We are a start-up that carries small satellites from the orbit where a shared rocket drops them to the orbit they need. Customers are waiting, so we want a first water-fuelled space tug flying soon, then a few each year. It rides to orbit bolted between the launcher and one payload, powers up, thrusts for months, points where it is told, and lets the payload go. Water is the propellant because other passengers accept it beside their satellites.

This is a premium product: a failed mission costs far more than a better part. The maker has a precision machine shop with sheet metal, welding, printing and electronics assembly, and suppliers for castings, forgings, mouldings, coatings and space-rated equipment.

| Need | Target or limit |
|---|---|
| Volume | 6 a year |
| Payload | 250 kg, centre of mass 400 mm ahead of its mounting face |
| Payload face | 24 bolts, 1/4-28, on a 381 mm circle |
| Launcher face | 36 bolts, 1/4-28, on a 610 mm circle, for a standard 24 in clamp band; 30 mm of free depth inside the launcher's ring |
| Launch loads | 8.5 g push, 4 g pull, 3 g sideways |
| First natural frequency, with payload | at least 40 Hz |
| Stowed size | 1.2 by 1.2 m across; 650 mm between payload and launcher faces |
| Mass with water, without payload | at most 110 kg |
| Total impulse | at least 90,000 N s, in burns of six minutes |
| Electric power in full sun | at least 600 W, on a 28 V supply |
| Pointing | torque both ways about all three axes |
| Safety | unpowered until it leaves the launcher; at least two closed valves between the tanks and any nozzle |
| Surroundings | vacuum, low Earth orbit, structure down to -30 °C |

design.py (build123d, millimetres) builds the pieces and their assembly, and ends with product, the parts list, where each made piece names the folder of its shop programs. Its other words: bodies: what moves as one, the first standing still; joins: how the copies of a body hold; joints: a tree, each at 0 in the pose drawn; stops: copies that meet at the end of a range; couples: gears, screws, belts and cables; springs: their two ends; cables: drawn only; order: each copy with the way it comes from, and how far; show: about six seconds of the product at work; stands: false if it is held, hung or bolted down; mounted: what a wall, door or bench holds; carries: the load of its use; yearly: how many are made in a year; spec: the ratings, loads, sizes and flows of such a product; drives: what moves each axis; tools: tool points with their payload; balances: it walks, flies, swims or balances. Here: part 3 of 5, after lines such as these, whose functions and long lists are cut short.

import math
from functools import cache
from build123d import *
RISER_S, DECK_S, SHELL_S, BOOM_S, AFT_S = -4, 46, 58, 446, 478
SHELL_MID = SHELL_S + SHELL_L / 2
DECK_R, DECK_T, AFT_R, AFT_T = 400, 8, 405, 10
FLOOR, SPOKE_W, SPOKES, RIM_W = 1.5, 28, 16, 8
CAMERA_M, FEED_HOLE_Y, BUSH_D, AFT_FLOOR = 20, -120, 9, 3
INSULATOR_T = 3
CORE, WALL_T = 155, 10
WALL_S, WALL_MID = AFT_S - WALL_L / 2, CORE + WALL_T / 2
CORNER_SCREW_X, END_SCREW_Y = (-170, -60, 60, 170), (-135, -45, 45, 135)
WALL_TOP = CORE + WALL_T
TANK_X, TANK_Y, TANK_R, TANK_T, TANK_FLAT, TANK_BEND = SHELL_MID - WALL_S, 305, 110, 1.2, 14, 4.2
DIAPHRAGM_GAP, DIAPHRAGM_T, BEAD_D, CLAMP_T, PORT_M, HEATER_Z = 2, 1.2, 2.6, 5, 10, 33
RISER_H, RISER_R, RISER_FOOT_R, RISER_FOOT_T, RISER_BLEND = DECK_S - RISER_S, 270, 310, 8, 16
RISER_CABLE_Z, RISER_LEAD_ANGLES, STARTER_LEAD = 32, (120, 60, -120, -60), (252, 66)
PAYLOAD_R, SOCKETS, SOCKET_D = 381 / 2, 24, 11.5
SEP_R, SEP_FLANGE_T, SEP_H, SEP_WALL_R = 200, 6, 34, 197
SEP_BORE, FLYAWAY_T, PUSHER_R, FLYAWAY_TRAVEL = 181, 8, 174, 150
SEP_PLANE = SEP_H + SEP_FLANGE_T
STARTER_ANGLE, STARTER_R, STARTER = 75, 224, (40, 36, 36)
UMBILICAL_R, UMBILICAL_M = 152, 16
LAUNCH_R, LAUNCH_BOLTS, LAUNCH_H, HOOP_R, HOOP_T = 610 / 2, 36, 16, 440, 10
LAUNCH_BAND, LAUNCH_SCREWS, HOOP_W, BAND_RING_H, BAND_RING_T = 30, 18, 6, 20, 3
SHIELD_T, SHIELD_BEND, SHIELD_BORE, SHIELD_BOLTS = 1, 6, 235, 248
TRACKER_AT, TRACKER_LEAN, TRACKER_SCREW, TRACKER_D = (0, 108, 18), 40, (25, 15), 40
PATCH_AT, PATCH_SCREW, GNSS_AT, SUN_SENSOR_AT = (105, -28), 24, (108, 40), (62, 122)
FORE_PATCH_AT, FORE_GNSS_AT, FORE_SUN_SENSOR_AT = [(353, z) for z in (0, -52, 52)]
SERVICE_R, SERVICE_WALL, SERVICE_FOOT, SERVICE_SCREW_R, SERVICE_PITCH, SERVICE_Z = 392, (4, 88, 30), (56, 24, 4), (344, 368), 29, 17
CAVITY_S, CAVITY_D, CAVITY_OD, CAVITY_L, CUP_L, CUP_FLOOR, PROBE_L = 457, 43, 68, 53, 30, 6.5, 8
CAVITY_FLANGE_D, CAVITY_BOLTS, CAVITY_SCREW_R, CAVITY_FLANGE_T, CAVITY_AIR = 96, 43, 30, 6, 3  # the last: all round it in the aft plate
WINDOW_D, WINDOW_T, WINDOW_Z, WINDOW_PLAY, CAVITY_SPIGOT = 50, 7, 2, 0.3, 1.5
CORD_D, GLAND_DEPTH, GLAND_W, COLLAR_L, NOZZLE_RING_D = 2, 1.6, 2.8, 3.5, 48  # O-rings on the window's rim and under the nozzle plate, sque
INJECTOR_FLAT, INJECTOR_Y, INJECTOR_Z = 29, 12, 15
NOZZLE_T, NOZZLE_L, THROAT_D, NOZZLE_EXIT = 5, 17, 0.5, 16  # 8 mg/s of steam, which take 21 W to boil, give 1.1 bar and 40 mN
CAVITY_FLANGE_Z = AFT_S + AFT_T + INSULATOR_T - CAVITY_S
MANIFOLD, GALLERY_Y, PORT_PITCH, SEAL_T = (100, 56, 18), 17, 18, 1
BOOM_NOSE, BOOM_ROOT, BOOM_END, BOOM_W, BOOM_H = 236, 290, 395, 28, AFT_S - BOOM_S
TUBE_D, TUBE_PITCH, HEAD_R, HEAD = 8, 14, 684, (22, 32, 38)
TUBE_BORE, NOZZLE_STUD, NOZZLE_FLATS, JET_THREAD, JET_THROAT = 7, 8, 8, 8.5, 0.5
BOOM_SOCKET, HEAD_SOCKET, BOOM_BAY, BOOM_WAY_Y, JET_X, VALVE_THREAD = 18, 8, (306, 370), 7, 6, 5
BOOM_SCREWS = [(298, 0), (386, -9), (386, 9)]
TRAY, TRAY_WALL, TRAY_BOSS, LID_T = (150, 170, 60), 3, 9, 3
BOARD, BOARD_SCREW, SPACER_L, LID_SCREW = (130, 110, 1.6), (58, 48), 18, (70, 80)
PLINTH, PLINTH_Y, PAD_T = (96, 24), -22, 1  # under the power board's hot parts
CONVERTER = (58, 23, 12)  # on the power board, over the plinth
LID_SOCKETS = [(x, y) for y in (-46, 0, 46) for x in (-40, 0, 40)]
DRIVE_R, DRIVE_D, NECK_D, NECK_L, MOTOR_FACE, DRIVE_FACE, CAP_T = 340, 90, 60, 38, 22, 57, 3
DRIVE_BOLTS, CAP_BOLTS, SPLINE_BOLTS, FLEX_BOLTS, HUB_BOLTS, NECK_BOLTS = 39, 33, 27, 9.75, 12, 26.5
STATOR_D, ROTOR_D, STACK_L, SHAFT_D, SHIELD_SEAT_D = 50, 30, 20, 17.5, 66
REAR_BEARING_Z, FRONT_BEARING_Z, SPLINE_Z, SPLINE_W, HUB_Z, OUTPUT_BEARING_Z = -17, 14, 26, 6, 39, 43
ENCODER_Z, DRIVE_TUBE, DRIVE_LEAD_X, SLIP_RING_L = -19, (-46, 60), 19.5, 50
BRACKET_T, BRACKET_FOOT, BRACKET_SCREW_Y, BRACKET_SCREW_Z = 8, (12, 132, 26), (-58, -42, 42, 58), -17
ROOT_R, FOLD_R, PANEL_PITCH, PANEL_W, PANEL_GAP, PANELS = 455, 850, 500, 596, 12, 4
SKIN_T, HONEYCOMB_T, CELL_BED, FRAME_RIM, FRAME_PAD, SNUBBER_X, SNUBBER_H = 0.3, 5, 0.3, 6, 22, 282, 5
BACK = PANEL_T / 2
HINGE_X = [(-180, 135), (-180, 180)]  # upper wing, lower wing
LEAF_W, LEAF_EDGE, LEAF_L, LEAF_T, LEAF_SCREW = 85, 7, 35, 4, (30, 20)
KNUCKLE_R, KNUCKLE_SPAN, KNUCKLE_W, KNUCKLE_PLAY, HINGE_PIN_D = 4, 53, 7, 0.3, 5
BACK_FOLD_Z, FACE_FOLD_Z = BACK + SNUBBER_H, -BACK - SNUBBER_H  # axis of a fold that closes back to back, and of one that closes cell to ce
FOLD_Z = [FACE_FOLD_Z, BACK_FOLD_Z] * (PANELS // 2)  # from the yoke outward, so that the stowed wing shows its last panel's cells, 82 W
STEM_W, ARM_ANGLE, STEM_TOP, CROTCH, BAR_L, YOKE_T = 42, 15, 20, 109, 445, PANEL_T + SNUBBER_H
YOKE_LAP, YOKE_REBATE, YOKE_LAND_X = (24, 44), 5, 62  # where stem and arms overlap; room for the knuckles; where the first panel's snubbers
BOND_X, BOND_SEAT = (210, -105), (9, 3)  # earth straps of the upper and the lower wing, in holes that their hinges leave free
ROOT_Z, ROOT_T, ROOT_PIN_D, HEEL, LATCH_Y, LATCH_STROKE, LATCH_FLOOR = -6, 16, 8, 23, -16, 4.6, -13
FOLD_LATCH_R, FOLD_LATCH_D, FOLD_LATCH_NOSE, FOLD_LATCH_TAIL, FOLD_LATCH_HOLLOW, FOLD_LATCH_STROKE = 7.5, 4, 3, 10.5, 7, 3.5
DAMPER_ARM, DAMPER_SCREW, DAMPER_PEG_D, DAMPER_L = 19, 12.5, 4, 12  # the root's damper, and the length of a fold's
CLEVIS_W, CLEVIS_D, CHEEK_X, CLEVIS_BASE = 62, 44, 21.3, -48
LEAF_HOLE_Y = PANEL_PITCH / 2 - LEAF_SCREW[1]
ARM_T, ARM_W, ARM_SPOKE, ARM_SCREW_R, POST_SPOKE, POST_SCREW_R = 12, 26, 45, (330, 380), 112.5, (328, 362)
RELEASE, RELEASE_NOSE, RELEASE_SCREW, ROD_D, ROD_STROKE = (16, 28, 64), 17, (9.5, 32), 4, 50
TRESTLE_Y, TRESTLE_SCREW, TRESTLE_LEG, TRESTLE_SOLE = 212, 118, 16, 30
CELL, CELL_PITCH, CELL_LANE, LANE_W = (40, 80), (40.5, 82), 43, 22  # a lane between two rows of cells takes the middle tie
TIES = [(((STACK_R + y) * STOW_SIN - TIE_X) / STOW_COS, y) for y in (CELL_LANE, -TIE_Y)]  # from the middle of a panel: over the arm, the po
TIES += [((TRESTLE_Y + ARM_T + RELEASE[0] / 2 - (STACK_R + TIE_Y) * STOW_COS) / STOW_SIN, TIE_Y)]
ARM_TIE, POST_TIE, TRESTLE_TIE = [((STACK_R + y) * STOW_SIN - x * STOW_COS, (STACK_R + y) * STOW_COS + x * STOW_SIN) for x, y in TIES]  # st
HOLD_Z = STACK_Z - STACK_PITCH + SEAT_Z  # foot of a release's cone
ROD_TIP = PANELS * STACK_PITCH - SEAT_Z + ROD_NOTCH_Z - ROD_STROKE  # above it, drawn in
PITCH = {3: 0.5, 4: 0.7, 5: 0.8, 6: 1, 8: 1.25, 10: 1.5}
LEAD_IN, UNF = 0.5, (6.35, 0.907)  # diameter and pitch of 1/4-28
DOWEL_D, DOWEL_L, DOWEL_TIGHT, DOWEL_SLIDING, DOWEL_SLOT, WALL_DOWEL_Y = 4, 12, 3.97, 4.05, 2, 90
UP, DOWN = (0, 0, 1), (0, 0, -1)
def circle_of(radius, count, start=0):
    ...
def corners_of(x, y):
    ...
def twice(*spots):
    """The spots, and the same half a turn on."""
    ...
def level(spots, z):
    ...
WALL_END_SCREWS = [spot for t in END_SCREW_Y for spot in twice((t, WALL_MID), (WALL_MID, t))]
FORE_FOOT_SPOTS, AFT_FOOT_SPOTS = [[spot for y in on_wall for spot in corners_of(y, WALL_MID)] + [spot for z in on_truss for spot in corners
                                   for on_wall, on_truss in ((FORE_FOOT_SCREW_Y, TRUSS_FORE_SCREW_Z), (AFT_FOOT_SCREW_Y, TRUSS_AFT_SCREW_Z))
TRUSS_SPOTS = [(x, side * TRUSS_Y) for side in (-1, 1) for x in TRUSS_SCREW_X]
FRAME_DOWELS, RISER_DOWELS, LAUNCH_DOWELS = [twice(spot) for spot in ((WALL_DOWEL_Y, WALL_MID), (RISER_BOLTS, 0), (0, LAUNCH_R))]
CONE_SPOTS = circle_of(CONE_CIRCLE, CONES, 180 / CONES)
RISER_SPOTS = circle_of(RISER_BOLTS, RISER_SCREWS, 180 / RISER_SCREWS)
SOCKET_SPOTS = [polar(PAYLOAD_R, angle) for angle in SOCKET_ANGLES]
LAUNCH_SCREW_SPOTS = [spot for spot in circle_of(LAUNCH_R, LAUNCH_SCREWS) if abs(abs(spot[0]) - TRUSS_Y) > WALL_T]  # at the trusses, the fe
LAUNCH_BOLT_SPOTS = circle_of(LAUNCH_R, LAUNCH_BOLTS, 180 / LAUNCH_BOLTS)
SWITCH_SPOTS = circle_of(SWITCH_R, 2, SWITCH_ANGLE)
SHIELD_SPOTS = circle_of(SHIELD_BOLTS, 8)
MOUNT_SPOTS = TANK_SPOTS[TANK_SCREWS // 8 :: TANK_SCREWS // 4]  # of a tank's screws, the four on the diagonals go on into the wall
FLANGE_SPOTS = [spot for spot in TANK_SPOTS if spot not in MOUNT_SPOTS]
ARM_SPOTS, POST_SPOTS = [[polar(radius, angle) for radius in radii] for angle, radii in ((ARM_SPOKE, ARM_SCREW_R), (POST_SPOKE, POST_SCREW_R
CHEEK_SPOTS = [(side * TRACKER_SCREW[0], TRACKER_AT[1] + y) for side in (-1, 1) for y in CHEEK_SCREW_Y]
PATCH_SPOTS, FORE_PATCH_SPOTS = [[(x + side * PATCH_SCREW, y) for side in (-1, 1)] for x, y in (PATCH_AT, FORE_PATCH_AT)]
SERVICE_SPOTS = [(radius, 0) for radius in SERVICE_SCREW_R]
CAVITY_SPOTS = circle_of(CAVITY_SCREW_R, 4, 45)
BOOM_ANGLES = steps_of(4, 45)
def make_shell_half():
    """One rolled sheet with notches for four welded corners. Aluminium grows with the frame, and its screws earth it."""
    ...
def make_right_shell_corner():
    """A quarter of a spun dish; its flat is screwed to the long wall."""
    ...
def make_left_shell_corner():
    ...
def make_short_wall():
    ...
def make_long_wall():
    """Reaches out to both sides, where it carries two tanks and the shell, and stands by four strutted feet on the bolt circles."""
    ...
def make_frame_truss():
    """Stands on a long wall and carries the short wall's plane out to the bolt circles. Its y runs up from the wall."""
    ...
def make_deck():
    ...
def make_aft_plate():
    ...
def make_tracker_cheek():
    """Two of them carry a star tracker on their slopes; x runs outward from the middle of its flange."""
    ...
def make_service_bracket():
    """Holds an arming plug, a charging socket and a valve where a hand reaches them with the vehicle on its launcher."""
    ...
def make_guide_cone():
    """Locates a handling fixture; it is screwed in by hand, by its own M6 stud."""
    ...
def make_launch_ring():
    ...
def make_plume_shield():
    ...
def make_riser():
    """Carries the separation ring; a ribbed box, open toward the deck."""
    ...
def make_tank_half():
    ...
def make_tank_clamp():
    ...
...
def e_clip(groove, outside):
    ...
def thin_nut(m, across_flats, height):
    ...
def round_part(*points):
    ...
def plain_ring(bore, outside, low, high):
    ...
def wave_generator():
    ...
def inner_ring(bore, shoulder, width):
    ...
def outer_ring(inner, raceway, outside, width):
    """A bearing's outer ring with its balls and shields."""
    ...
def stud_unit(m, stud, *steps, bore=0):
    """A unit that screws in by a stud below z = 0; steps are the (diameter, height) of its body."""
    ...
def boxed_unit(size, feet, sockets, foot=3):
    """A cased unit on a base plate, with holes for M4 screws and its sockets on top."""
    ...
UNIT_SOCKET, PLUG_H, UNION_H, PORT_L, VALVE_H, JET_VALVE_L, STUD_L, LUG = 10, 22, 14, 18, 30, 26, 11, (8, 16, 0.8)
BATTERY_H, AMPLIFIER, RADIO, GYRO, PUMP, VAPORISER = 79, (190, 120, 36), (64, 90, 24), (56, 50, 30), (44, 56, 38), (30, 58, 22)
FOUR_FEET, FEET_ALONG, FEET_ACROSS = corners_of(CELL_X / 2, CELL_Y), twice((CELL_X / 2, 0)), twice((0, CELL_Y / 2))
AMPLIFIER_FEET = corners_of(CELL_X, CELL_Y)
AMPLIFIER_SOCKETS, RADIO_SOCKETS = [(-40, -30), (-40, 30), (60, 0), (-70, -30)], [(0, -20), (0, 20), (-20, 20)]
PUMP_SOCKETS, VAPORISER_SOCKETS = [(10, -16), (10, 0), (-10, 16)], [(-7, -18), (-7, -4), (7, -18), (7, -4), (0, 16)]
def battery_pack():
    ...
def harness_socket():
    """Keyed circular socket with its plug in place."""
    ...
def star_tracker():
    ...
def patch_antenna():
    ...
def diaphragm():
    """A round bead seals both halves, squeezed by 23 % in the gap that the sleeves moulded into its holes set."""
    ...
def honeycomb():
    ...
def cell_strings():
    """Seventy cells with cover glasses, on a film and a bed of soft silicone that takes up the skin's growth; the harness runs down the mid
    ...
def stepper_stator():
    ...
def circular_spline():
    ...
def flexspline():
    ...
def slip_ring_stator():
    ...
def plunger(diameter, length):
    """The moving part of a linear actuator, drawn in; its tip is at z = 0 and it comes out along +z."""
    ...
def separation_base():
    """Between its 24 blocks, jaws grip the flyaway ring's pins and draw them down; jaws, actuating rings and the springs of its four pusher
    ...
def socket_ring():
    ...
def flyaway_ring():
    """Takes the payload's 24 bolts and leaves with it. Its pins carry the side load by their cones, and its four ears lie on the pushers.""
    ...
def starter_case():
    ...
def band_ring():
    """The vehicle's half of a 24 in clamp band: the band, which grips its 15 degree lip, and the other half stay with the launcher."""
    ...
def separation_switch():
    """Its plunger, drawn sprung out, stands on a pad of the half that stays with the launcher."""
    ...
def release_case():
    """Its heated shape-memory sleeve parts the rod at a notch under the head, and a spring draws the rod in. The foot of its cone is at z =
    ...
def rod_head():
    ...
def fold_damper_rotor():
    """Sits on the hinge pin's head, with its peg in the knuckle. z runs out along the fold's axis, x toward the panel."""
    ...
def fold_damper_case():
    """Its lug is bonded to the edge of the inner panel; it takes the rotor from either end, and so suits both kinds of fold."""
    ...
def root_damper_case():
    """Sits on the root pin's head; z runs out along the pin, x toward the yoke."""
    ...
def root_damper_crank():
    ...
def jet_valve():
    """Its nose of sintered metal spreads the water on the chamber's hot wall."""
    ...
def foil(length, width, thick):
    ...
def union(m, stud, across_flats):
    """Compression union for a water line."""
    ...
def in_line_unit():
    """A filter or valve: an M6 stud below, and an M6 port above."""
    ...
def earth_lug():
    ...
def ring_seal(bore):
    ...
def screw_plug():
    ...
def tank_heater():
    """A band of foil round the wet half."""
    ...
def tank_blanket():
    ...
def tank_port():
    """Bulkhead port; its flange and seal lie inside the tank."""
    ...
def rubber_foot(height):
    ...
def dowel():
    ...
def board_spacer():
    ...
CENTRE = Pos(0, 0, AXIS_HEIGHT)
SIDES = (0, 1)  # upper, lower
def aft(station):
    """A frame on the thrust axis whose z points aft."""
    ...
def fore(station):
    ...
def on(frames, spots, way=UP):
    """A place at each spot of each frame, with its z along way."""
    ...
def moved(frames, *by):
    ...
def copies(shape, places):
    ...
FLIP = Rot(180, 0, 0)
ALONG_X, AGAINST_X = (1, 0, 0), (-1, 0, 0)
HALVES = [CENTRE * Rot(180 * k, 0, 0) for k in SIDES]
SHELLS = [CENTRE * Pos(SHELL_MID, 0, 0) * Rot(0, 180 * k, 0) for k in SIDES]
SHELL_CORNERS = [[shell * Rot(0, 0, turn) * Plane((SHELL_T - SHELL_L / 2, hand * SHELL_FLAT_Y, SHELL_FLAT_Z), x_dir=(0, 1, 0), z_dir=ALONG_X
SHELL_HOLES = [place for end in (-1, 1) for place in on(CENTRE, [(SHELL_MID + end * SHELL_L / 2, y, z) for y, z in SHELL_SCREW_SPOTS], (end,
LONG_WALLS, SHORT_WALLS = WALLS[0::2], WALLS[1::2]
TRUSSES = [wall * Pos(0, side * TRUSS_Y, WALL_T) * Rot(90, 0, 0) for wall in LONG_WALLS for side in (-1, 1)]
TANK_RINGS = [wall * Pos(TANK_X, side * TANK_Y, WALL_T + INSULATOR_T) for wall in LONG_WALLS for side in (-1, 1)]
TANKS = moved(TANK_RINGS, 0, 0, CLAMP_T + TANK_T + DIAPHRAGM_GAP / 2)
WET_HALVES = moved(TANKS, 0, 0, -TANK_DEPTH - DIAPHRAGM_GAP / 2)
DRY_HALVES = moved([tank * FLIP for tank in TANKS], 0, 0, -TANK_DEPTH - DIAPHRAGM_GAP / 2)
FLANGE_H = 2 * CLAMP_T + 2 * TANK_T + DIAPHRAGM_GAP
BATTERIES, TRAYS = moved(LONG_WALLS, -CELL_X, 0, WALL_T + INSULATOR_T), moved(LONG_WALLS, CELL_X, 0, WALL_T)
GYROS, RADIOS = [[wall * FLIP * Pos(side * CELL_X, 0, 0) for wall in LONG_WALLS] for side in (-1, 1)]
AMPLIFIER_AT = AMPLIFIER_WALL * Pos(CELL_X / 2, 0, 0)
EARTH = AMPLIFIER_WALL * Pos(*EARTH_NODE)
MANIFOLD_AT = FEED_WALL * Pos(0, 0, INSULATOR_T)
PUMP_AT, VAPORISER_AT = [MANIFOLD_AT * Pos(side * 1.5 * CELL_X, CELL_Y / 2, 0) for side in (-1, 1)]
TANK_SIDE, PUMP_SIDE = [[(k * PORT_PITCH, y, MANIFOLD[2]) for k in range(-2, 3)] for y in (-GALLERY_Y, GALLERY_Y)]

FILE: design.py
(FILTER_AT,), JET_LATCHES, MAIN_VALVES = [moved(on(MANIFOLD_AT, ports), 0, 0, SEAL_T) for ports in (TANK_SIDE[:1], PUMP_SIDE[1:3], PUMP_SIDE[3:])]
TANK_LATCH = FILTER_AT * Pos(0, 0, VALVE_H + SEAL_T)
LATCH_VALVES = [TANK_LATCH, *JET_LATCHES]  # one shuts the tanks off from all else; each of the others the jets of two booms
SENSOR_AT, ACCUMULATOR_AT = [on(MANIFOLD_AT, [(side * (MANIFOLD[0] / 2 + SEAL_T), GALLERY_Y, 6)], (side, 0, 0))[0] for side in (1, -1)]
FILL_PORT = MANIFOLD_AT * Pos(MANIFOLD[0] / 2, -GALLERY_Y, 6) * Rot(0, 90, 0)
MOUNTS = on(TANK_RINGS, level(MOUNT_SPOTS, 0))
FEED_FEET = [(foot, MANIFOLD[2]) for foot in on(MANIFOLD_AT, level(FEET_ALONG, 0))] + [(foot, 3) for foot in on([PUMP_AT, VAPORISER_AT], level(FEET_ACROSS, 0))]  # place and thickness
BATTERY_FEET = [(foot, 4) for foot in on(BATTERIES, level(FOUR_FEET, 0))]
EARTH_LUGS = [EARTH * Pos(0, 0, k * LUG[2]) * Rot(0, 0, 180 * k) for k in SIDES]
CONTROL_Z = TRAY_BOSS + BOARD[2] + SPACER_L

DECK, DECK_FACE, RING = aft(DECK_S), fore(DECK_S), fore(RISER_S)
AFT_PLATE, AFT_FACE, THRUSTER = aft(AFT_S), aft(AFT_S + AFT_T), aft(CAVITY_S)
AFT_PAIR = [AFT_FACE * Rot(0, 0, 180 * k) for k in SIDES]
FORE_PAIR = [DECK * Rot(0, 0, 180 * k) for k in SIDES]
FORE_PATCHES = [frame * FLIP for frame in moved(FORE_PAIR, *FORE_PATCH_AT)]
TRACKERS = [frame * Rot(-TRACKER_LEAN, 0, 0) for frame in moved(AFT_PAIR, *TRACKER_AT)]
CHEEKS = [frame * Location(Plane((side * TRACKER_SCREW[0], TRACKER_AT[1], 0), x_dir=(0, 1, 0), z_dir=ALONG_X)) for frame in AFT_PAIR for side in (-1, 1)]
SERVICES = [AFT_PLATE * Rot(0, 0, 180 - 180 * k) * FLIP for k in SIDES]
ARMING_PLUGS, SERVICE_VALVES, CHARGING_SOCKETS = [on(SERVICES, [(SERVICE_R, n * SERVICE_PITCH, SERVICE_Z)], ALONG_X) for n in (1, 0, -1)]
INJECTORS = [THRUSTER * Rot(0, 0, 180 * k) * Pos(INJECTOR_FLAT, INJECTOR_Y, INJECTOR_Z) * Rot(0, 90, 0) for k in SIDES]
BOOMS = [aft(BOOM_S) * Rot(0, 0, angle) for angle in BOOM_ANGLES]
HEADS = [boom * Pos(HEAD_R, 0, BOOM_H / 2) * Rot(180 * k, 0, 0) for k, boom in enumerate(BOOMS)]
TUBE_Z = [(BOOM_H + side * TUBE_PITCH) / 2 for side in (-1, 1)]
JETS = on(HEADS, [(JET_X, 0, -HEAD[2] / 2)], DOWN) + on(HEADS, [(JET_X, HEAD[1] / 2, TUBE_PITCH / 2)], (0, 1, 0))
JET_VALVES = on(HEADS, [(HEAD_SOCKET - HEAD[0] / 2, 0, side * TUBE_PITCH / 2) for side in (-1, 1)], AGAINST_X)
STARTER_AT = RING * Rot(0, 0, STARTER_ANGLE) * Pos(STARTER_R, 0, SEP_FLANGE_T)
CABLE_BUSHES = [DECK * Pos(FEED_HOLE_Y, 0), *[DECK_FACE * Rot(0, 0, angle) * Pos(RISER_R - 6, 0, RISER_CABLE_Z) * Rot(0, 90, 0) for angle in RISER_LEAD_ANGLES]]
UMBILICAL = RING * Pos(UMBILICAL_R, 0, SEP_PLANE)

DRIVES = moved(HALVES, 0, 0, DRIVE_R)
WINGS = [CENTRE * Rot(0, 180 * k, 0) * Location(Plane.XZ) for k in SIDES]
ROOTS = [wing * Pos(0, ROOT_R, 0) * Rot(0, 180, 0) for wing in WINGS]  # their z points out of the cell side
FOLDS = [[wing * Pos(0, FOLD_R + f * PANEL_PITCH, 0) for f in range(PANELS)] for wing in WINGS]
PANEL_AT = [fold * Pos(0, PANEL_PITCH / 2, 0) for wing in FOLDS for fold in wing]
HINGES = [(f, FOLDS[k][f] * Pos(x, 0, 0)) for k in SIDES for f in range(PANELS) for x in HINGE_X[k]]
LEAVES = [(f, FOLDS[k][f] * Pos(x, 0, 0) * Rot(0, 0, turn)) for k in SIDES for f in range(PANELS) for turn in (180, 0) for x in HINGE_X[k]]
KNUCKLES = [hinge * Pos(0, 0, FOLD_Z[f]) for f, hinge in HINGES]
FOLD_SENSES = [1 if z == BACK_FOLD_Z else -1 for _ in SIDES for z in FOLD_Z]
FOLD_LATCHES = [hinge * Pos(KNUCKLE_SPAN / 2 - KNUCKLE_W, 0, toward_panel(FOLD_Z[f], FOLD_LATCH_R)) * Rot(0, 90, 0) for f, hinge in HINGES[1::2]]
ROOT_LATCHES = on(ROOTS, [(CHEEK_X, LATCH_Y, ROOT_Z)], ALONG_X)
FOLD_DAMPERS = [knuckle * Location(Plane((-KNUCKLE_SPAN / 2, 0, 0), x_dir=(0, 0, -sense), z_dir=AGAINST_X)) for knuckle, sense in zip(KNUCKLES[0::2], FOLD_SENSES)]
ROOT_DAMPERS = [root * Location(Plane((-CLEVIS_W / 2, 0, ROOT_Z), x_dir=(0, 1, 0), z_dir=AGAINST_X)) for root in ROOTS]
# Each panel's sheets are turned over so that, stowed, its ties lie over the three releases; its spacers then point away from the bus
TURNS = [(1 - 2 * k, 2 * (p % 2) - 1) for k in SIDES for p in range(PANELS)]
SPACERS = [on(panel, [(along * x, across * y, 0) for x, y in TIES], (0, 0, -across)) for panel, (along, across) in zip(PANEL_AT, TURNS)]
TOP_SPACERS = [place for places in SPACERS[PANELS - 1 :: PANELS] for place in places]
SNUBBERS = [PANEL_AT[PANELS * k + p] * Pos(side * x, y, -BACK) for k in SIDES for p, (x, y) in enumerate(((YOKE_LAND_X, -CELL_LANE), (SNUBBER_X, -LEAF_HOLE_Y), (SNUBBER_X, LEAF_HOLE_Y))) for side in (-1, 1)]
YOKE_BOND_Z = BACK - YOKE_T + BOND_SEAT[1]
BONDS = [FOLDS[k][f] * Pos(BOND_X[k], side * LEAF_SCREW[1], -BACK if f or side > 0 else YOKE_BOND_Z) * FLIP for k in SIDES for f in range(PANELS) for side in (-1, 1)]
ARMS = [aft(DECK_S - ARM_T), DECK * FLIP]
TRESTLES = [CENTRE * Pos(SHELL_MID, TRESTLE_Y + ARM_T / 2, side * WALL_TOP) * Rot(side * 90, 0, 0) * Pos(0, 0, -ARM_T / 2) for side in (1, -1)]
RELEASES = [CENTRE * Location(Plane((*tie, side * HOLD_Z), x_dir=toward, z_dir=(0, 0, side))) for side in (1, -1) for tie, toward in ((ARM_TIE, ALONG_X), (POST_TIE, ALONG_X), (TRESTLE_TIE, (0, -1, 0)))]


def layer(middle, thick):
    """The place of one sheet in each panel."""
    return [panel * Location(Plane((0, 0, middle), x_dir=(along, 0, 0), z_dir=(0, 0, along * across))) * Pos(0, 0, -thick / 2) for panel, (along, across) in zip(PANEL_AT, TURNS)]


def washers(feet):
    """Under each foot, and on it."""
    return [foot * Pos(0, 0, z) for foot, thick in feet for z in (-INSULATOR_T, thick)]


def heads(feet):
    return [foot * Pos(0, 0, thick + INSULATOR_T) for foot, thick in feet]


TANK_FEET = [(foot, FLANGE_H) for foot in MOUNTS]
CAVITY_FEET = [(foot, CAVITY_FLANGE_T) for foot in on(THRUSTER, level(circle_of(CAVITY_BOLTS, 4, 45), CAVITY_FLANGE_Z))]
CORES, FACES, BACKS = layer(0, HONEYCOMB_T), layer(SKIN_T / 2 - BACK, SKIN_T), layer(BACK - SKIN_T / 2, SKIN_T)

if __name__ == "__main__":
    cone, wall_screw, unit_screw = make_guide_cone(), cap_screw(5, 20), cap_screw(4, 12)
    seal, service_valve = plain_ring(6.1, 10, 0, SEAL_T), stud_unit(12, STUD_L, (15, 8), (11, 22))
    insulator, in_line, line_union = plain_ring(4.2, 10, 0, INSULATOR_T), in_line_unit(), union(6, 6, 10)
    small_inner, small_outer = inner_ring(15, 17.9, 5), outer_ring(17.9, 21.1, 24, 5)
    rotor_bearings = on(DRIVES, [(0, 0, REAR_BEARING_Z), (0, 0, FRONT_BEARING_Z)])
    assembly = Compound(children=[
        *copies(make_long_wall(), LONG_WALLS),  # Long wall
        *copies(make_short_wall(), SHORT_WALLS),  # Short wall
        *copies(wall_screw, on(LONG_WALLS, [(x, side * WALL_MID, WALL_T) for side in (-1, 1) for x in CORNER_SCREW_X])),  # Corner screw
        *copies(make_frame_truss(), TRUSSES),  # Frame truss
        *copies(wall_screw, on(LONG_WALLS, level(TRUSS_SPOTS, 0), DOWN)),  # Truss screw
        *copies(earth_lug(), EARTH_LUGS),  # Earth lug
        EARTH * Pos(0, 0, 2 * LUG[2]) * cap_screw(4, 10),  # Earth screw-1
        *copies(make_shell_half(), SHELLS),  # Shell half
        *copies(make_right_shell_corner(), SHELL_CORNERS[0]),  # Right shell corner
        *copies(make_left_shell_corner(), SHELL_CORNERS[1]),  # Left shell corner
        *copies(button_screw(4, 8), SHELL_HOLES),  # Shell screw
        DECK * make_deck(),  # Deck-1
        *copies(cap_screw(5, 16), on(DECK_FACE, level(WALL_END_SCREWS, 0))),  # Deck screw
        AFT_PLATE * make_aft_plate(),  # Aft plate-1
        *copies(wall_screw, on(AFT_FACE, level(WALL_END_SCREWS, 0))),  # Aft plate screw
        *copies(cone, on(DECK, level(CONE_SPOTS, DECK_T)) + on(AFT_PLATE, level(CONE_SPOTS, 0), DOWN)),  # Guide cone
        AFT_FACE * make_launch_ring(),  # Launch ring-1
        *copies(cap_screw(6, 20), on(AFT_FACE, level(LAUNCH_SCREW_SPOTS, LAUNCH_H - 6))),  # Launch ring screw
        *copies(cap_screw(5, 30), on(AFT_FACE, level(AFT_FOOT_SPOTS, LAUNCH_H - 6))),  # Aft foot screw
        AFT_FACE * Pos(0, 0, LAUNCH_H) * band_ring(),  # Band ring-1
        *copies(inch_screw(), on(AFT_FACE, level(LAUNCH_BOLT_SPOTS, LAUNCH_H + BAND_RING_T))),  # Band ring screw
        AFT_FACE * Pos(0, 0, SHIELD_T) * make_plume_shield(),  # Plume shield-1
        *copies(button_screw(4, 10), on(AFT_FACE, level(SHIELD_SPOTS, SHIELD_T))),  # Shield screw
        DECK_FACE * make_riser(),  # Riser-1
        *copies(cap_screw(5, 16), on(DECK_FACE, level(RISER_SPOTS, RISER_FOOT_T))),  # Riser screw
        *copies(cap_screw(5, 25), on(DECK_FACE, level(FORE_FOOT_SPOTS, RISER_FOOT_T))),  # Fore foot screw
        *copies(dowel(), moved(on([aft(DECK_S + DECK_T), AFT_PLATE], level(FRAME_DOWELS, 0)) + on(DECK, level(RISER_DOWELS, 0)) + on(AFT_FACE, level(LAUNCH_DOWELS, 0)), 0, 0, -DOWEL_L / 2)),  # Dowel
        *copies(plain_ring(5.5, BUSH_D - 0.05, 0, 8), CABLE_BUSHES),  # Cable bush

        RING * separation_base(),  # Separation base-1
        *copies(cap_screw(6, 16), on(RING, level(SOCKET_SPOTS, SEP_FLANGE_T))),  # Separation screw
        RING * Pos(0, 0, SEP_H) * socket_ring(),  # Socket ring-1
        STARTER_AT * starter_case(),  # Starter case-1
        RING * Pos(0, 0, SEP_PLANE) * flyaway_ring(),  # Flyaway ring-1
        UMBILICAL * stud_unit(UMBILICAL_M, 24, (19, 1), (7, 14)),  # Payload connector-1
        DECK_FACE * stud_unit(CAMERA_M, 30, (32, 26), (22, 40)),  # Camera-1

        *copies(make_tank_half(), WET_HALVES + DRY_HALVES),  # Tank half
        *copies(tank_heater(), WET_HALVES),  # Tank heater
        *copies(tank_blanket(), WET_HALVES + DRY_HALVES),  # Tank blanket
        *copies(tank_port(), WET_HALVES),  # Water port
        *copies(tank_port(), DRY_HALVES),  # Gas port
        *copies(thin_nut(PORT_M, 16, 5), moved(WET_HALVES + DRY_HALVES, 0, 0, -TANK_T - 5)),  # Port nut
        *copies(diaphragm(), [tank * FLIP for tank in TANKS]),  # Diaphragm
        *copies(make_tank_clamp(), moved(TANKS, 0, 0, DIAPHRAGM_GAP / 2 + TANK_T)),  # Tank clamp
        *copies(make_tank_ring(), TANK_RINGS),  # Tank ring
        *copies(cap_screw(5, 16), on(TANK_RINGS, level(FLANGE_SPOTS, FLANGE_H))),  # Tank screw
        *copies(plain_ring(5.2, 11, 0, INSULATOR_T), washers(TANK_FEET)),  # Tank washer
        *copies(cap_screw(5, 30), heads(TANK_FEET)),  # Tank mount screw
        MANIFOLD_AT * make_manifold(),  # Manifold-1
        *copies(insulator, washers(FEED_FEET)),  # Feed washer
        *copies(cap_screw(4, 30), heads(FEED_FEET[:2])),  # Manifold screw
        MANIFOLD_AT * Pos(0, 0, MANIFOLD[2]) * foil(60, 14, 0.3),  # Manifold heater-1
        *copies(line_union, on(MANIFOLD_AT, TANK_SIDE[1:] + PUMP_SIDE[:1]) + [FILL_PORT, TANK_LATCH * Pos(0, 0, VALVE_H)]),  # Manifold union
        *copies(line_union, moved(JET_LATCHES, 0, 0, VALVE_H)),  # Boom union
        *copies(line_union, moved(MAIN_VALVES, 0, 0, VALVE_H)),  # Restrictor
        *copies(screw_plug(), on(MANIFOLD_AT, [(-MANIFOLD[0] / 2, -GALLERY_Y, 6)], AGAINST_X)),  # Gallery plug
        *copies(seal, moved([FILTER_AT, *JET_LATCHES, *MAIN_VALVES, TANK_LATCH, SENSOR_AT, ACCUMULATOR_AT], 0, 0, -SEAL_T)),  # Port seal
        FILTER_AT * in_line,  # Filter-1
        *copies(in_line, LATCH_VALVES),  # Latch valve
        *copies(in_line, MAIN_VALVES),  # Isolation valve
        SENSOR_AT * stud_unit(6, 7, (11, 26)),  # Pressure sensor-1
        ACCUMULATOR_AT * stud_unit(6, 7, (15, 34)),  # Accumulator-1
        PUMP_AT * boxed_unit(PUMP, FEET_ACROSS, PUMP_SOCKETS),  # Pump-1
        VAPORISER_AT * boxed_unit(VAPORISER, FEET_ACROSS, VAPORISER_SOCKETS),  # Vaporiser-1
        *copies(cap_screw(4, 16), heads(FEED_FEET[2:])),  # Feed unit screw
        AMPLIFIER_AT * boxed_unit(AMPLIFIER, AMPLIFIER_FEET, AMPLIFIER_SOCKETS),  # Amplifier-1
        *copies(unit_screw, on(AMPLIFIER_AT, level(AMPLIFIER_FEET, 3))),  # Amplifier screw

        THRUSTER * make_cavity(),  # Cavity-1
        *copies(insulator, washers(CAVITY_FEET)),  # Cavity washer
        *copies(cap_screw(4, 20), heads(CAVITY_FEET)),  # Cavity screw
        THRUSTER * Pos(0, 0, COLLAR_L + GLAND_W / 2) * ring_seal(WINDOW_D),  # Window seal-1
        THRUSTER * Pos(0, 0, CAVITY_L - GLAND_DEPTH / 2) * ring_seal(NOZZLE_RING_D),  # Cavity seal-1
        THRUSTER * Pos(0, 0, WINDOW_Z) * plain_ring(0, WINDOW_D, 0, WINDOW_T),  # Quartz window-1
        THRUSTER * make_antenna_cup(),  # Antenna cup-1
        THRUSTER * plain_ring(CAVITY_OD - 1, CAVITY_OD - 0.4, 2 - CUP_L, -2),  # Cavity heater-1
        *copies(cap_screw(4, 35), on(THRUSTER, level(CAVITY_SPOTS, -CUP_L), DOWN)),  # Cup screw
        THRUSTER * Pos(0, 0, -CUP_L) * round_part((0, -20), (7, -20), (7, -5), (9, -5), (9, 0), (6, 0), (6, CUP_FLOOR), (1.5, CUP_FLOOR), (1.5, CUP_FLOOR + PROBE_L), (0, CUP_FLOOR + PROBE_L)),  # Antenna probe-1
        THRUSTER * Pos(0, 0, CAVITY_L) * make_nozzle_plate(),  # Nozzle plate-1
        *copies(unit_screw, on(THRUSTER, level(CAVITY_SPOTS, CAVITY_L + NOZZLE_T))),  # Nozzle screw
        *copies(union(5, 5, 8), INJECTORS),  # Injector union

        *copies(make_boom_bracket(), BOOMS),  # Boom bracket
        *copies(cap_screw(4, 35), on(BOOMS, level(BOOM_SCREWS, 4.5), DOWN)),  # Boom screw
        *copies(jet_valve(), JET_VALVES),  # Jet valve
        *copies(make_boom_tube(), [boom * Pos(BOOM_END - BOOM_SOCKET, 0, z) for boom in BOOMS for z in TUBE_Z]),  # Boom tube
        *copies(make_thruster_head(), HEADS),  # Thruster head
        *copies(plain_ring(0, 4, 0, 18), on(HEADS, [(-HEAD[0] / 2, 0, 0)], ALONG_X)),  # Head heater
        *copies(seal, JETS),  # Nozzle seal
        *copies(make_attitude_nozzle(), moved(JETS, 0, 0, SEAL_T)),  # Attitude nozzle

        *copies(battery_pack(), BATTERIES),  # Battery
        *copies(insulator, washers(BATTERY_FEET)),  # Battery washer
        *copies(cap_screw(4, 20), heads(BATTERY_FEET)),  # Battery screw
        *copies(make_avionics_tray(), TRAYS),  # Avionics tray
        *copies(unit_screw, on(TRAYS, level(FOUR_FEET, TRAY_WALL))),  # Tray screw
        *copies(foil(*PLINTH, PAD_T + 0.2), moved(TRAYS, 0, PLINTH_Y, TRAY_BOSS - PAD_T)),  # Gap pad
        *copies(make_power_board(), moved(TRAYS, 0, 0, TRAY_BOSS)),  # Power board
        *copies(foil(*CONVERTER), moved(TRAYS, 0, PLINTH_Y, TRAY_BOSS + BOARD[2])),  # Converter
        *copies(board_spacer(), on(TRAYS, level(corners_of(*BOARD_SCREW), TRAY_BOSS + BOARD[2]))),  # Board spacer
        *copies(make_control_board(), moved(TRAYS, 0, 0, CONTROL_Z)),  # Control board
        *copies(cap_screw(3, 6), on(TRAYS, level(corners_of(*BOARD_SCREW), CONTROL_Z + BOARD[2]))),  # Board screw
        *copies(make_avionics_lid(), moved(TRAYS, 0, 0, TRAY[2])),  # Avionics lid
        *copies(cap_screw(3, 8), on(TRAYS, level(corners_of(*LID_SCREW), TRAY[2] + LID_T))),  # Lid screw
        *copies(harness_socket(), on(TRAYS, level(LID_SOCKETS, TRAY[2] + LID_T))),  # Harness socket
        *copies(thin_nut(12, 15, 3), on(TRAYS, level(LID_SOCKETS, TRAY[2]), DOWN)),  # Socket nut
        *copies(boxed_unit(RADIO, FEET_ALONG, RADIO_SOCKETS), RADIOS),  # Radio
        *copies(boxed_unit(GYRO, FEET_ALONG, [(0, 0)]), GYROS),  # Inertial unit
        *copies(cap_screw(4, 10), on([unit for k in SIDES for unit in (RADIOS[k], GYROS[k])], level(FEET_ALONG, 3))),  # Sensor unit screw
        *copies(make_tracker_cheek(), CHEEKS),  # Tracker cheek
        *copies(cap_screw(3, 8), on(AFT_PAIR, level(CHEEK_SPOTS, -AFT_FLOOR), DOWN)),  # Cheek screw
        *copies(star_tracker(), TRACKERS),  # Star tracker
        *copies(cap_screw(3, 8), on(TRACKERS, level(corners_of(*TRACKER_SCREW), 3))),  # Tracker screw
        *copies(patch_antenna(), moved(AFT_PAIR, *PATCH_AT) + FORE_PATCHES),  # Radio antenna
        *copies(cap_screw(3, 8), on(AFT_PAIR, level(PATCH_SPOTS, 3)) + on(FORE_PAIR, level(FORE_PATCH_SPOTS, -3), DOWN)),  # Sensor screw
        *copies(stud_unit(12, STUD_L, (40, 8), (30, 12)), moved(AFT_PAIR, *GNSS_AT) + on(FORE_PAIR, level([FORE_GNSS_AT], 0), DOWN)),  # Navigation antenna
        *copies(stud_unit(12, STUD_L, (24, 10), (12, 12)), moved(AFT_PAIR, *SUN_SENSOR_AT) + on(FORE_PAIR, level([FORE_SUN_SENSOR_AT], 0), DOWN)),  # Sun sensor
        *copies(thin_nut(12, 15, 3), on(AFT_PAIR, level([GNSS_AT, SUN_SENSOR_AT], -AFT_FLOOR), DOWN) + on(FORE_PAIR, level([FORE_GNSS_AT, FORE_SUN_SENSOR_AT], FLOOR))),  # Sensor nut
        *copies(separation_switch(), on(AFT_FACE, level(SWITCH_SPOTS, 0))),  # Separation switch
        *copies(make_service_bracket(), SERVICES),  # Service bracket
        *copies(unit_screw, on(SERVICES, level(SERVICE_SPOTS, SERVICE_FOOT[2]))),  # Service screw
        *copies(stud_unit(12, STUD_L, (17, 2), (14, 18)), ARMING_PLUGS),  # Arming plug
        *copies(stud_unit(12, STUD_L, (17, 2), (14, 10)), CHARGING_SOCKETS),  # Charging socket
        SERVICE_VALVES[0] * service_valve,  # Fill valve-1
        SERVICE_VALVES[1] * service_valve,  # Gas valve-1

        *copies(make_drive_bracket(), DRIVES),  # Drive bracket
        *copies(wall_screw, on(DRIVES, [(DECK_S - BRACKET_FOOT[0], y, BRACKET_SCREW_Z) for y in BRACKET_SCREW_Y], AGAINST_X)),  # Bracket screw
        *copies(make_motor_housing(), DRIVES),  # Motor housing
        *copies(cap_screw(4, 16), on(DRIVES, level(circle_of(DRIVE_BOLTS, 4, 45), -BRACKET_T), DOWN)),  # Drive screw
        *copies(stepper_stator(), DRIVES),  # Stator
        *copies(plain_ring(SHAFT_D, ROTOR_D, -STACK_L / 2, STACK_L / 2), DRIVES),  # Rotor
        *copies(make_rotor_shaft(), DRIVES),  # Rotor shaft
        *copies(small_inner, rotor_bearings),  # Rotor bearing inner
        *copies(small_outer, rotor_bearings),  # Rotor bearing outer
        *copies(plain_ring(21.2, 23.8, 4.9, 5.6), moved(DRIVES, 0, 0, FRONT_BEARING_Z)),  # Wave washer
        *copies(make_motor_shield(), DRIVES),  # Motor shield
        *copies(make_bearing_housing(), DRIVES),  # Bearing housing
        *copies(cap_screw(4, 25), on(DRIVES, level(circle_of(DRIVE_BOLTS, 4), 4.5), DOWN)),  # Housing screw
        *copies(wave_generator(), moved(DRIVES, 0, 0, SPLINE_Z)),  # Wave generator
        *copies(flexspline(), moved(DRIVES, 0, 0, SPLINE_Z)),  # Flexspline
        *copies(cap_screw(3, 8), on(DRIVES, level(circle_of(FLEX_BOLTS, 4), HUB_Z - 2), DOWN)),  # Flexspline screw
        *copies(circular_spline(), moved(DRIVES, 0, 0, SPLINE_Z)),  # Circular spline

        *copies(cap_screw(3, 12), on(DRIVES, level(circle_of(SPLINE_BOLTS, 6), SPLINE_Z), DOWN)),  # Spline screw
        *copies(make_output_hub(), DRIVES),  # Output hub
        *copies(inner_ring(40, 43.8, 14), moved(DRIVES, 0, 0, OUTPUT_BEARING_Z)),  # Output bearing inner
        *copies(outer_ring(43.8, 48.2, 52, 14), moved(DRIVES, 0, 0, OUTPUT_BEARING_Z)),  # Output bearing outer
        *copies(make_bearing_cap(), moved(DRIVES, 0, 0, DRIVE_FACE)),  # Bearing cap
        *copies(flat_screw(3, 8), on(DRIVES, level(circle_of(CAP_BOLTS, 4, 45), DRIVE_FACE + CAP_T))),  # Cap screw
        *copies(make_harness_tube(), DRIVES),  # Harness tube
        *copies(plain_ring(12, 29.94, -4, 0), moved(DRIVES, 0, 0, ENCODER_Z)),  # Encoder head
        *copies(round_part((5.025, -10), (8, -10), (8, -6.5), (12, -6.5), (12, -4.5), (5.025, -4.5)), moved(DRIVES, 0, 0, ENCODER_Z)),  # Encoder disc
        *copies(slip_ring_stator(), moved(DRIVES, 0, 0, -NECK_L)),  # Slip ring stator
        *copies(round_part((0, 2 - SLIP_RING_L), (8, 2 - SLIP_RING_L), (8, 0), (5.025, 0), (5.025, DRIVE_TUBE[0] + NECK_L), (0, DRIVE_TUBE[0] + NECK_L)), moved(DRIVES, 0, 0, -NECK_L)),  # Slip ring rotor
        *copies(cap_screw(3, 10), on(DRIVES, level(circle_of(NECK_BOLTS, 3, 60), -NECK_L - 4), DOWN)),  # Slip ring screw

        *copies(make_root_clevis(), ROOTS),  # Root clevis
        *copies(cap_screw(4, 16), on(ROOTS, [(x, CLEVIS_BASE, z) for x, z in circle_of(HUB_BOLTS, 4, 45)], (0, 1, 0))),  # Clevis screw
        *copies(make_yoke(), ROOTS),  # Yoke
        *copies(make_root_pin(), on(ROOTS, [(-CLEVIS_W / 2, 0, ROOT_Z)], ALONG_X)),  # Root pin
        *copies(e_clip(6, 12), [root * Pos(CLEVIS_W / 2 + 0.1, 0, ROOT_Z) * Rot(0, 90, 0) for root in ROOTS]),  # Root clip
        *copies(make_root_spring(), [root * Location(Plane((0, 0, ROOT_Z), x_dir=UP, z_dir=ALONG_X)) for root in ROOTS]),  # Root spring
        *copies(make_latch_bush(), ROOT_LATCHES + FOLD_LATCHES),  # Latch bush
        *copies(make_latch_pin(), ROOT_LATCHES),  # Latch pin
        *copies(make_latch_spring(), on(ROOTS, [(LATCH_FLOOR, LATCH_Y, ROOT_Z)], ALONG_X)),  # Latch spring
        *copies(set_screw(8, 8), on(ROOTS, [(-STEM_W / 2, LATCH_Y, ROOT_Z)], AGAINST_X)),  # Latch plug
        *copies(root_damper_case(), ROOT_DAMPERS),  # Root damper case
        *copies(root_damper_crank(), ROOT_DAMPERS),  # Root damper crank
        *copies(cap_screw(3, 8), on(ROOT_DAMPERS, level(twice((0, DAMPER_SCREW)), 3))),  # Damper screw
        *copies(make_back_fold_leaf(), [leaf for f, leaf in LEAVES if FOLD_Z[f] == BACK_FOLD_Z]),  # Back fold leaf
        *copies(make_face_fold_leaf(), [leaf for f, leaf in LEAVES if FOLD_Z[f] == FACE_FOLD_Z]),  # Face fold leaf
        *copies(flat_screw(4, 10), on([leaf for _, leaf in LEAVES], [(side * LEAF_SCREW[0], LEAF_SCREW[1], BACK + LEAF_T) for side in (-1, 1)])),  # Leaf screw
        *copies(make_hinge_pin(), on(KNUCKLES, [(-KNUCKLE_SPAN / 2, 0, 0)], ALONG_X)),  # Hinge pin
        *copies(e_clip(4, 9), [knuckle * Pos(KNUCKLE_SPAN / 2 + 0.45, 0, 0) * Rot(0, 90 * FOLD_SENSES[f], 0) * Pos(0, 0, -0.35) for (f, _), knuckle in zip(HINGES, KNUCKLES)]),  # Hinge clip
        *copies(make_yoke_spring(), [knuckle * Rot(0, 90 * FOLD_SENSES[f], 0) for (f, _), knuckle in zip(HINGES, KNUCKLES) if f == 0]),  # Yoke spring
        *copies(make_hinge_spring(), [knuckle * Rot(0, 90 * FOLD_SENSES[f], 0) for (f, _), knuckle in zip(HINGES, KNUCKLES) if f > 0]),  # Hinge spring
        *copies(make_fold_latch_pin(), FOLD_LATCHES),  # Fold latch pin
        *copies(make_fold_latch_spring(), moved(FOLD_LATCHES, 0, 0, -FOLD_LATCH_TAIL - FOLD_LATCH_STROKE)),  # Fold latch spring
        *copies(fold_damper_rotor(), FOLD_DAMPERS),  # Fold damper rotor
        *copies(fold_damper_case(), [damper * Pos(0, 0, 3 + DAMPER_L / 2) * Rot(90 + 90 * sense, 0, 0) for damper, sense in zip(FOLD_DAMPERS, FOLD_SENSES)]),  # Fold damper case
        *copies(make_panel_frame(), CORES),  # Panel frame
        *copies(honeycomb(), CORES),  # Honeycomb
        *copies(make_face_skin(), FACES),  # Face skin
        *copies(make_upper_back_skin(), BACKS[:3]),  # Upper back skin
        BACKS[3] * make_upper_tip_skin(),  # Upper tip skin-1
        *copies(make_lower_back_skin(), BACKS[4:7]),  # Lower back skin
        BACKS[7] * make_lower_tip_skin(),  # Lower tip skin-1
        *copies(cell_strings(), [panel * Pos(0, 0, -BACK) * Rot(0, 0, 90 - 90 * across) for panel, (_, across) in zip(PANEL_AT, TURNS)]),  # Solar cells
        *copies(rubber_foot(SNUBBER_H), SNUBBERS),  # Snubber
        *copies(button_screw(4, 5), BONDS),  # Bond screw
        *copies(make_stack_spacer(), [place for places in SPACERS for place in places if place not in TOP_SPACERS]),  # Stack spacer
        *copies(make_top_spacer(), TOP_SPACERS),  # Top spacer
        *copies(rod_head(), TOP_SPACERS),  # Rod head
        *copies(make_hold_down_arm(), ARMS),  # Hold-down arm
        *copies(make_hold_down_post(), ARMS),  # Hold-down post
        *copies(wall_screw, on(DECK_FACE, [(-x, side * y, ARM_T) for side in (1, -1) for x, y in ARM_SPOTS + POST_SPOTS])),  # Arm screw
        *copies(make_hold_down_trestle(), TRESTLES),  # Hold-down trestle
        *copies(cap_screw(5, 40), on(TRESTLES, [(side * TRESTLE_SCREW, TRESTLE_SOLE, ARM_T / 2) for side in (-1, 1)], (0, 1, 0))),  # Trestle screw
        *copies(release_case(), RELEASES),  # Release case
        *copies(plunger(ROD_D, ROD_TIP + RELEASE_NOSE + ROD_STROKE + 10), moved(RELEASES, 0, 0, ROD_TIP)),  # Release rod
        *copies(cap_screw(4, 25), on(RELEASES, [(-RELEASE[0] / 2, side * RELEASE_SCREW[0], -RELEASE_SCREW[1]) for side in (-1, 1)], AGAINST_X)),  # Release screw
    ])


# ---------------------------------------------------------------- product

AL, AL_HARD, AL_SHEET, STEEL, HARDENED = "aluminium 6061-T6", "aluminium 7075-T6", "aluminium 5052-H32", "stainless steel 303", "stainless steel 420"
GOLD, BRONZE, GREY, DARK, BLACK, WHITE = "#a8862e paint", "#5a4a30 paint", "#7c8088 paint", "#3c3e46 paint", "#1e1e20 paint", "#f0f0ec paint"
BARE, PANEL_BACK, SHELL_GREY = "aluminium", "#aab4bc paint", "#8a8d98 paint"
WING_NAMES = ("upper", "lower")


def thread(d, pitch, start, end, male=True):
    return {"male": male, "d": d, "pitch": pitch, "from": list(start), "to": list(end)}


def stud(d, pitch, length, start=0):
    return [thread(d, pitch, (0, 0, -start), (0, 0, -length))]


def tapped(d, pitch, spots, depth):
    return [thread(d, pitch, (x, y, 0), (x, y, depth), male=False) for x, y in spots]


def made(material, finish, **more):
    return {"material": material, "finish": finish, **more}


def bought(name, grams, finish="stainless steel", material="stainless steel 304", **more):
    return {"bought": name, "grams": grams, "finish": finish, "material": material, **more}


MADE = {
    "Long wall": made(AL, BLACK), "Short wall": made(AL, BLACK), "Frame truss": made(AL, BLACK), **dict.fromkeys(("Shell half", "Right shell corner", "Left shell corner"), made(AL_SHEET, SHELL_GREY)),
    "Deck": made(AL, GOLD, threads=tapped(6, 1, CONE_SPOTS, DECK_T)), "Aft plate": made(AL, GOLD, threads=tapped(6, 1, CONE_SPOTS, AFT_T)),
    "Guide cone": made(AL, GREY, threads=stud(6, 1, 8, 2)), "Launch ring": made(AL_HARD, GREY), "Plume shield": made(AL_SHEET, GOLD), "Riser": made(AL_HARD, GREY),
    "Tracker cheek": made(AL, BLACK), "Service bracket": made(AL, GREY, threads=[thread(12, 1, (SERVICE_R, n * SERVICE_PITCH, SERVICE_Z), (SERVICE_R - SERVICE_WALL[0], n * SERVICE_PITCH, SERVICE_Z), False) for n in (-1, 0, 1)]),
    "Tank half": made(AL_SHEET, BARE), "Tank clamp": made(AL, BARE), "Tank ring": made(AL, BARE), "Manifold": made(AL, BARE),
    "Cavity": made(AL, BARE), "Antenna cup": made(AL, BARE), "Nozzle plate": made(STEEL, "stainless steel"),
    "Boom bracket": made(AL, WHITE), "Boom tube": made("stainless steel 316", GREY),
    "Thruster head": made(AL, DARK, threads=[thread(6, 1, (JET_X, 0, -HEAD[2] / 2), (JET_X, 0, JET_THREAD - HEAD[2] / 2), False), thread(6, 1, (JET_X, HEAD[1] / 2, TUBE_PITCH / 2), (JET_X, HEAD[1] / 2 - JET_THREAD, TUBE_PITCH / 2), False)]),
    "Attitude nozzle": made(STEEL, "stainless steel", threads=stud(6, 1, NOZZLE_STUD, 2)),
    "Avionics tray": made(AL, BLACK), "Avionics lid": made(AL, BLACK), "Power board": made("FR4", "green plastic"), "Control board": made("FR4", "green plastic"),
    "Drive bracket": made(AL_HARD, DARK), "Motor housing": made(AL_HARD, GREY), "Rotor shaft": made(STEEL, "stainless steel"), "Motor shield": made(AL_HARD, BARE),
    "Bearing housing": made(AL_HARD, GREY), "Output hub": made(STEEL, "stainless steel"), "Bearing cap": made(AL_HARD, DARK), "Harness tube": made("stainless steel 304", "stainless steel"),
    "Root clevis": made(AL_HARD, DARK), "Yoke": made(AL_HARD, GREY), "Root pin": made(STEEL, "stainless steel"), "Root spring": made("spring steel", "steel"),
    "Latch pin": made(HARDENED, "stainless steel"), "Fold latch pin": made(HARDENED, "stainless steel"), "Latch bush": made(HARDENED, "stainless steel"),
    "Latch spring": made("spring steel", "steel"), "Fold latch spring": made("spring steel", "steel"),
    "Back fold leaf": made(AL_HARD, DARK), "Face fold leaf": made(AL_HARD, DARK), "Hinge pin": made(STEEL, "stainless steel"),
    "Hinge spring": made("spring steel", "blackened steel"), "Yoke spring": made("spring steel", "blackened steel"),
    "Panel frame": made(AL, BARE), "Face skin": made(AL_SHEET, BLACK), "Upper back skin": made(AL_SHEET, PANEL_BACK), "Upper tip skin": made(AL_SHEET, PANEL_BACK),
    "Lower back skin": made(AL_SHEET, PANEL_BACK), "Lower tip skin": made(AL_SHEET, PANEL_BACK),
    "Stack spacer": made(AL_HARD, PANEL_BACK), "Top spacer": made(AL_HARD, PANEL_BACK),
    "Hold-down arm": made(AL_HARD, DARK), "Hold-down post": made(AL_HARD, DARK), "Hold-down trestle": made(AL_HARD, DARK),
}

# Screws are A4-80 and set with thread-locking compound; the leaf screws are blackened
STANDARD = {
    "ISO4762 M3x6": ["Board screw"], "ISO4762 M3x8": ["Lid screw", "Sensor screw", "Cheek screw", "Tracker screw", "Flexspline screw", "Damper screw"],
    "ISO4762 M3x10": ["Slip ring screw"], "ISO4762 M3x12": ["Spline screw"],
    "ISO4762 M4x10": ["Sensor unit screw", "Earth screw"], "ISO4762 M4x12": ["Amplifier screw", "Nozzle screw", "Tray screw", "Service screw"],
    "ISO4762 M4x16": ["Feed unit screw", "Drive screw", "Clevis screw"], "ISO4762 M4x20": ["Cavity screw", "Battery screw"], "ISO4762 M4x25": ["Housing screw", "Release screw"],
    "ISO4762 M4x30": ["Manifold screw"], "ISO4762 M4x35": ["Cup screw", "Boom screw"],
    "ISO4762 M5x16": ["Deck screw", "Riser screw", "Tank screw"], "ISO4762 M5x20": ["Corner screw", "Truss screw", "Aft plate screw", "Bracket screw", "Arm screw"],
    "ISO4762 M5x25": ["Fore foot screw"], "ISO4762 M5x30": ["Aft foot screw", "Tank mount screw"], "ISO4762 M5x40": ["Trestle screw"], "ISO4762 M6x16": ["Separation screw"], "ISO4762 M6x20": ["Launch ring screw"],
    "ISO7380 M4x5": ["Bond screw"], "ISO7380 M4x8": ["Shell screw"], "ISO7380 M4x10": ["Shield screw"], "ISO10642 M3x8": ["Cap screw"], "ISO10642 M4x10": ["Leaf screw"], "ISO4026 M8x8": ["Latch plug"], "ISO4035 M10x1": ["Port nut"],
    "ISO2338 4x12": ["Dowel"], "DIN6799 4": ["Hinge clip"], "DIN6799 6": ["Root clip"], "BEARING 6802": ["Rotor bearing inner", "Rotor bearing outer"], "FOOT 10x5": ["Snubber"],
}

STEPPER = "frameless hybrid stepper motor 50 x 20, 1.8 deg, 22 V 0.45 A, 0.1 N m"
REDUCER = "strain wave reducer, component set size 17 with Oldham coupling, 100:1"
OUTPUT_BEARING = "angular contact bearing pair 71808, 40 x 52 x 14, back to back"
ENCODER, SLIP_RING = "absolute contactless ring encoder 30 mm, SSI, 5 V", "slip ring capsule, 30 ways of 3 A"
SEPARATION = "15 in separation ring with actuator, two circuits of 28 V 1.5 A: 24 jaws preloaded to 2.5 kN each, four spring pushers of 45 N and a switch"
RELEASE_UNIT = "linear actuator: resettable shape-memory release, two circuits of 28 V 0.9 A, with a notched rod for 2 kN and a retractor of 50 mm and 15 N"
FOLD_DAMPER, ROOT_DAMPER = "rotary fluid damper 11 x 12, 0.4 N m s/rad", "rotary fluid damper 18 x 14 with crank, 2 N m s/rad"
SEAL, PANEL_NUT = "bonded seal washer M6, steel and FKM", bought("panel nut M12x1", 1.5, threads=tapped(12, 1, [(0, 0)], 3))
INSULATOR = bought("insulating washer 4.2 x 10 x 3, glass epoxy", 0.4, "#b0a080 plastic", "FR4")
IN_LINE_THREADS = stud(6, 1, 7) + [thread(6, 1, (0, 0, VALVE_H), (0, 0, VALVE_H - 8), False)]
BOUGHT = {
    "Stator": bought(STEPPER, 170, "blackened steel"), "Rotor": bought(STEPPER, 70, "steel"),
    "Wave generator": bought(REDUCER, 45), "Flexspline": bought(REDUCER, 18), "Circular spline": bought(REDUCER, 50),
    "Output bearing inner": bought(OUTPUT_BEARING, 26), "Output bearing outer": bought(OUTPUT_BEARING, 36),
    "Wave washer": bought("wave washer for a 24 mm bearing, 20 N", 0.2, flexible=True),
    "Encoder head": bought(ENCODER, 8, "black plastic", "PBT-GF30"), "Encoder disc": bought(ENCODER, 4, "aluminium", AL),
    "Slip ring stator": bought(SLIP_RING, 75, DARK, AL), "Slip ring rotor": bought(SLIP_RING, 25, "brass", "brass C360"),
    "Separation base": bought(SEPARATION, 1500, BRONZE, AL_HARD), "Starter case": bought(SEPARATION, 220, GOLD, AL),
    "Socket ring": bought(SEPARATION, 350, GOLD, AL_HARD, threads=tapped(UMBILICAL_M, 1, [(UMBILICAL_R, 0)], SEP_FLANGE_T)),
    "Flyaway ring": bought(SEPARATION, 550, GOLD, AL_HARD, threads=tapped(*UNF, circle_of(PAYLOAD_R, SOCKETS), FLYAWAY_T)),
    "Band ring": bought("flyaway ring of a 24 in clamp band separation system", 630, GREY, AL_HARD),
    "Band ring screw": bought("socket cap screw 1/4-28 UNF x 1/2", 6, threads=stud(*UNF, 12.7)),
    "Earth lug": bought("ring terminal M4, tinned copper, for 4 mm2", 0.7, "zinc steel", "copper"),
    "Release case": bought(RELEASE_UNIT, 72, DARK, AL), "Release rod": bought(RELEASE_UNIT, 8), "Rod head": bought("head of a notched release rod, 4 mm", 1.5, PANEL_BACK),
    "Fold damper case": bought(FOLD_DAMPER, 4, DARK, AL), "Fold damper rotor": bought(FOLD_DAMPER, 2, DARK),
    "Root damper case": bought(ROOT_DAMPER, 12, DARK, AL), "Root damper crank": bought(ROOT_DAMPER, 5, DARK),
    "Payload connector": bought("pull-apart connector M16, 12 ways of 3 A", 25, GOLD, AL, threads=stud(UMBILICAL_M, 1, 12)),
    "Cable bush": bought("cable grommet 9 x 5.5 x 8", 0.4, "black rubber", "silicone"),
    "Camera": bought("engineering camera 5 V 1 W", 80, BLACK, AL, threads=stud(CAMERA_M, 1, 14)),
    "Water port": bought("bulkhead union M10x1 with seal, for 3.2 mm tube", 14, threads=stud(PORT_M, 1, 9)),
    "Gas port": bought("bulkhead tee union M10x1 with seal, for 3.2 mm tube", 14, threads=stud(PORT_M, 1, 9)),
    "Gas valve": bought("bulkhead gas charging valve M12x1 with sealing cap and two unions", 20, threads=stud(12, 1, STUD_L)),
    "Diaphragm": bought("tank diaphragm 220 mm with a 2.6 mm bead and 2 mm compression limiters", 125, "black rubber", "rubber EPDM"),
    "Manifold union": bought("compression union M6 with seal", 8, threads=stud(6, 1, 6)),
    "Boom union": bought("distribution union M6 with seal, for four 1.6 mm tubes", 8, threads=stud(6, 1, 6)),
    "Gallery plug": bought("screw plug M6 with seal", 3, threads=stud(6, 1, 6)), "Nozzle seal": bought(SEAL, 0.4), "Port seal": bought(SEAL, 0.4),
    "Manifold heater": bought("polyimide foil heater 28 V 10 W with thermostat at 20 C, thermal fuse and a tap for 15 W of trace heating on the lines", 2, "#c08020 plastic", "copper"),
    "Cavity heater": bought("polyimide band heater 28 V 30 W with thermostat and thermal fuse", 5, "#c08020 plastic", "copper"),
    "Cavity washer": INSULATOR, "Feed washer": INSULATOR, "Battery washer": INSULATOR, "Tank washer": bought("insulating washer 5.2 x 11 x 3, glass epoxy", 0.4, "#b0a080 plastic", "FR4"),
    "Tank blanket": bought("multi-layer insulation blanket, ten layers of aluminised film, sewn to a 222 mm dome", 20, "#c8a040 plastic", "PET"),
    "Tank heater": bought("polyimide foil heater 28 V 8 W with thermostat and thermal fuse", 8, "#c08020 plastic", "copper"),
    "Injector union": bought("compression union M5 with seal", 5, threads=stud(5, 0.8, 5)),
    "Filter": bought("in-line water filter 10 um, M6", 35, threads=IN_LINE_THREADS),
    "Isolation valve": bought("solenoid water valve 28 V 4 W, M6", 40, threads=IN_LINE_THREADS),
    "Latch valve": bought("latching water valve with back relief, two coils of 28 V 6 W, M6", 42, threads=IN_LINE_THREADS),
    "Restrictor": bought("flow restrictor M6 with seal and union, coiled capillary 0.1 x 90: 8 mg/s of water at 2.9 bar", 9, threads=stud(6, 1, 6)),
    "Accumulator": bought("bellows accumulator 2 ml, charged to 3 bar, M6", 22, threads=stud(6, 1, 7)),
    "Jet valve": bought("miniature solenoid dosing valve 28 V 1 W, 4 mg/s at 4 bar, M4 with seal", 5, threads=stud(4, PITCH[4], VALVE_THREAD - 0.5)),
    "Fill valve": bought("bulkhead fill and drain valve M12x1 with sealing cap and union", 20, threads=stud(12, 1, STUD_L)),
    "Pressure sensor": bought("pressure sensor 10 bar, 5 V, M6", 15, threads=stud(6, 1, 7)),
    "Pump": bought("water pump 28 V 10 W, with pressure regulator at 4 bar, check valve, heater and relief valve at 6 bar", 320), "Vaporiser": bought("in-line vaporiser 28 V 60 W with thermostat and thermal fuse", 180),
    "Amplifier": bought("solid-state microwave source with isolator, tracks the resonance from 5.725 to 5.875 GHz, 28 V 500 W in", 1800, BARE, AL),
    "Window seal": bought(f"ORING {WINDOW_D}x{CORD_D}", 0.9, "black rubber", "rubber FKM"), "Cavity seal": bought(f"ORING {NOZZLE_RING_D}x{CORD_D}", 0.9, "black rubber", "rubber FKM"),
    "Quartz window": bought("quartz disc 50 x 7", 30, "clear", "glass"),
    "Antenna probe": bought("N-type coaxial feedthrough with probe, M12x1", 32, threads=[thread(12, 1, (0, 0, 0), (0, 0, CUP_FLOOR))]),
    "Head heater": bought("cartridge heater 4 x 18, 28 V 30 W with thermostat", 2),
    "Battery": bought("lithium-ion battery pack 8s3p, 28.8 V 10 Ah, with protection, 10k thermistor, and 15 W heater with thermostat at 10 C and thermal fuse", 1550, "#3a6ea5 plastic", AL),
    "Board spacer": bought("hexagon spacer M3 x 18, male and female", 3, "brass", "brass C360", threads=stud(3, 0.5, 8) + [thread(3, 0.5, (0, 0, SPACER_L), (0, 0, SPACER_L - 7), False)]),
    "Harness socket": bought("keyed push-pull socket M12x1 with plug, inserts from 2 ways of 30 A to 16 of 3 A", 18, threads=stud(12, 1, STUD_L)),
    "Socket nut": PANEL_NUT, "Sensor nut": PANEL_NUT, "Gap pad": bought("thermal gap pad 96 x 24 x 1.2, 5 W/m K", 8, "#8090a0 plastic", "silicone"),
    "Converter": bought("step-down converter module 58 x 23 x 12, up to 60 V in, 12 A out, 95 %, tracks the panels' best voltage", 40, BLACK, AL),
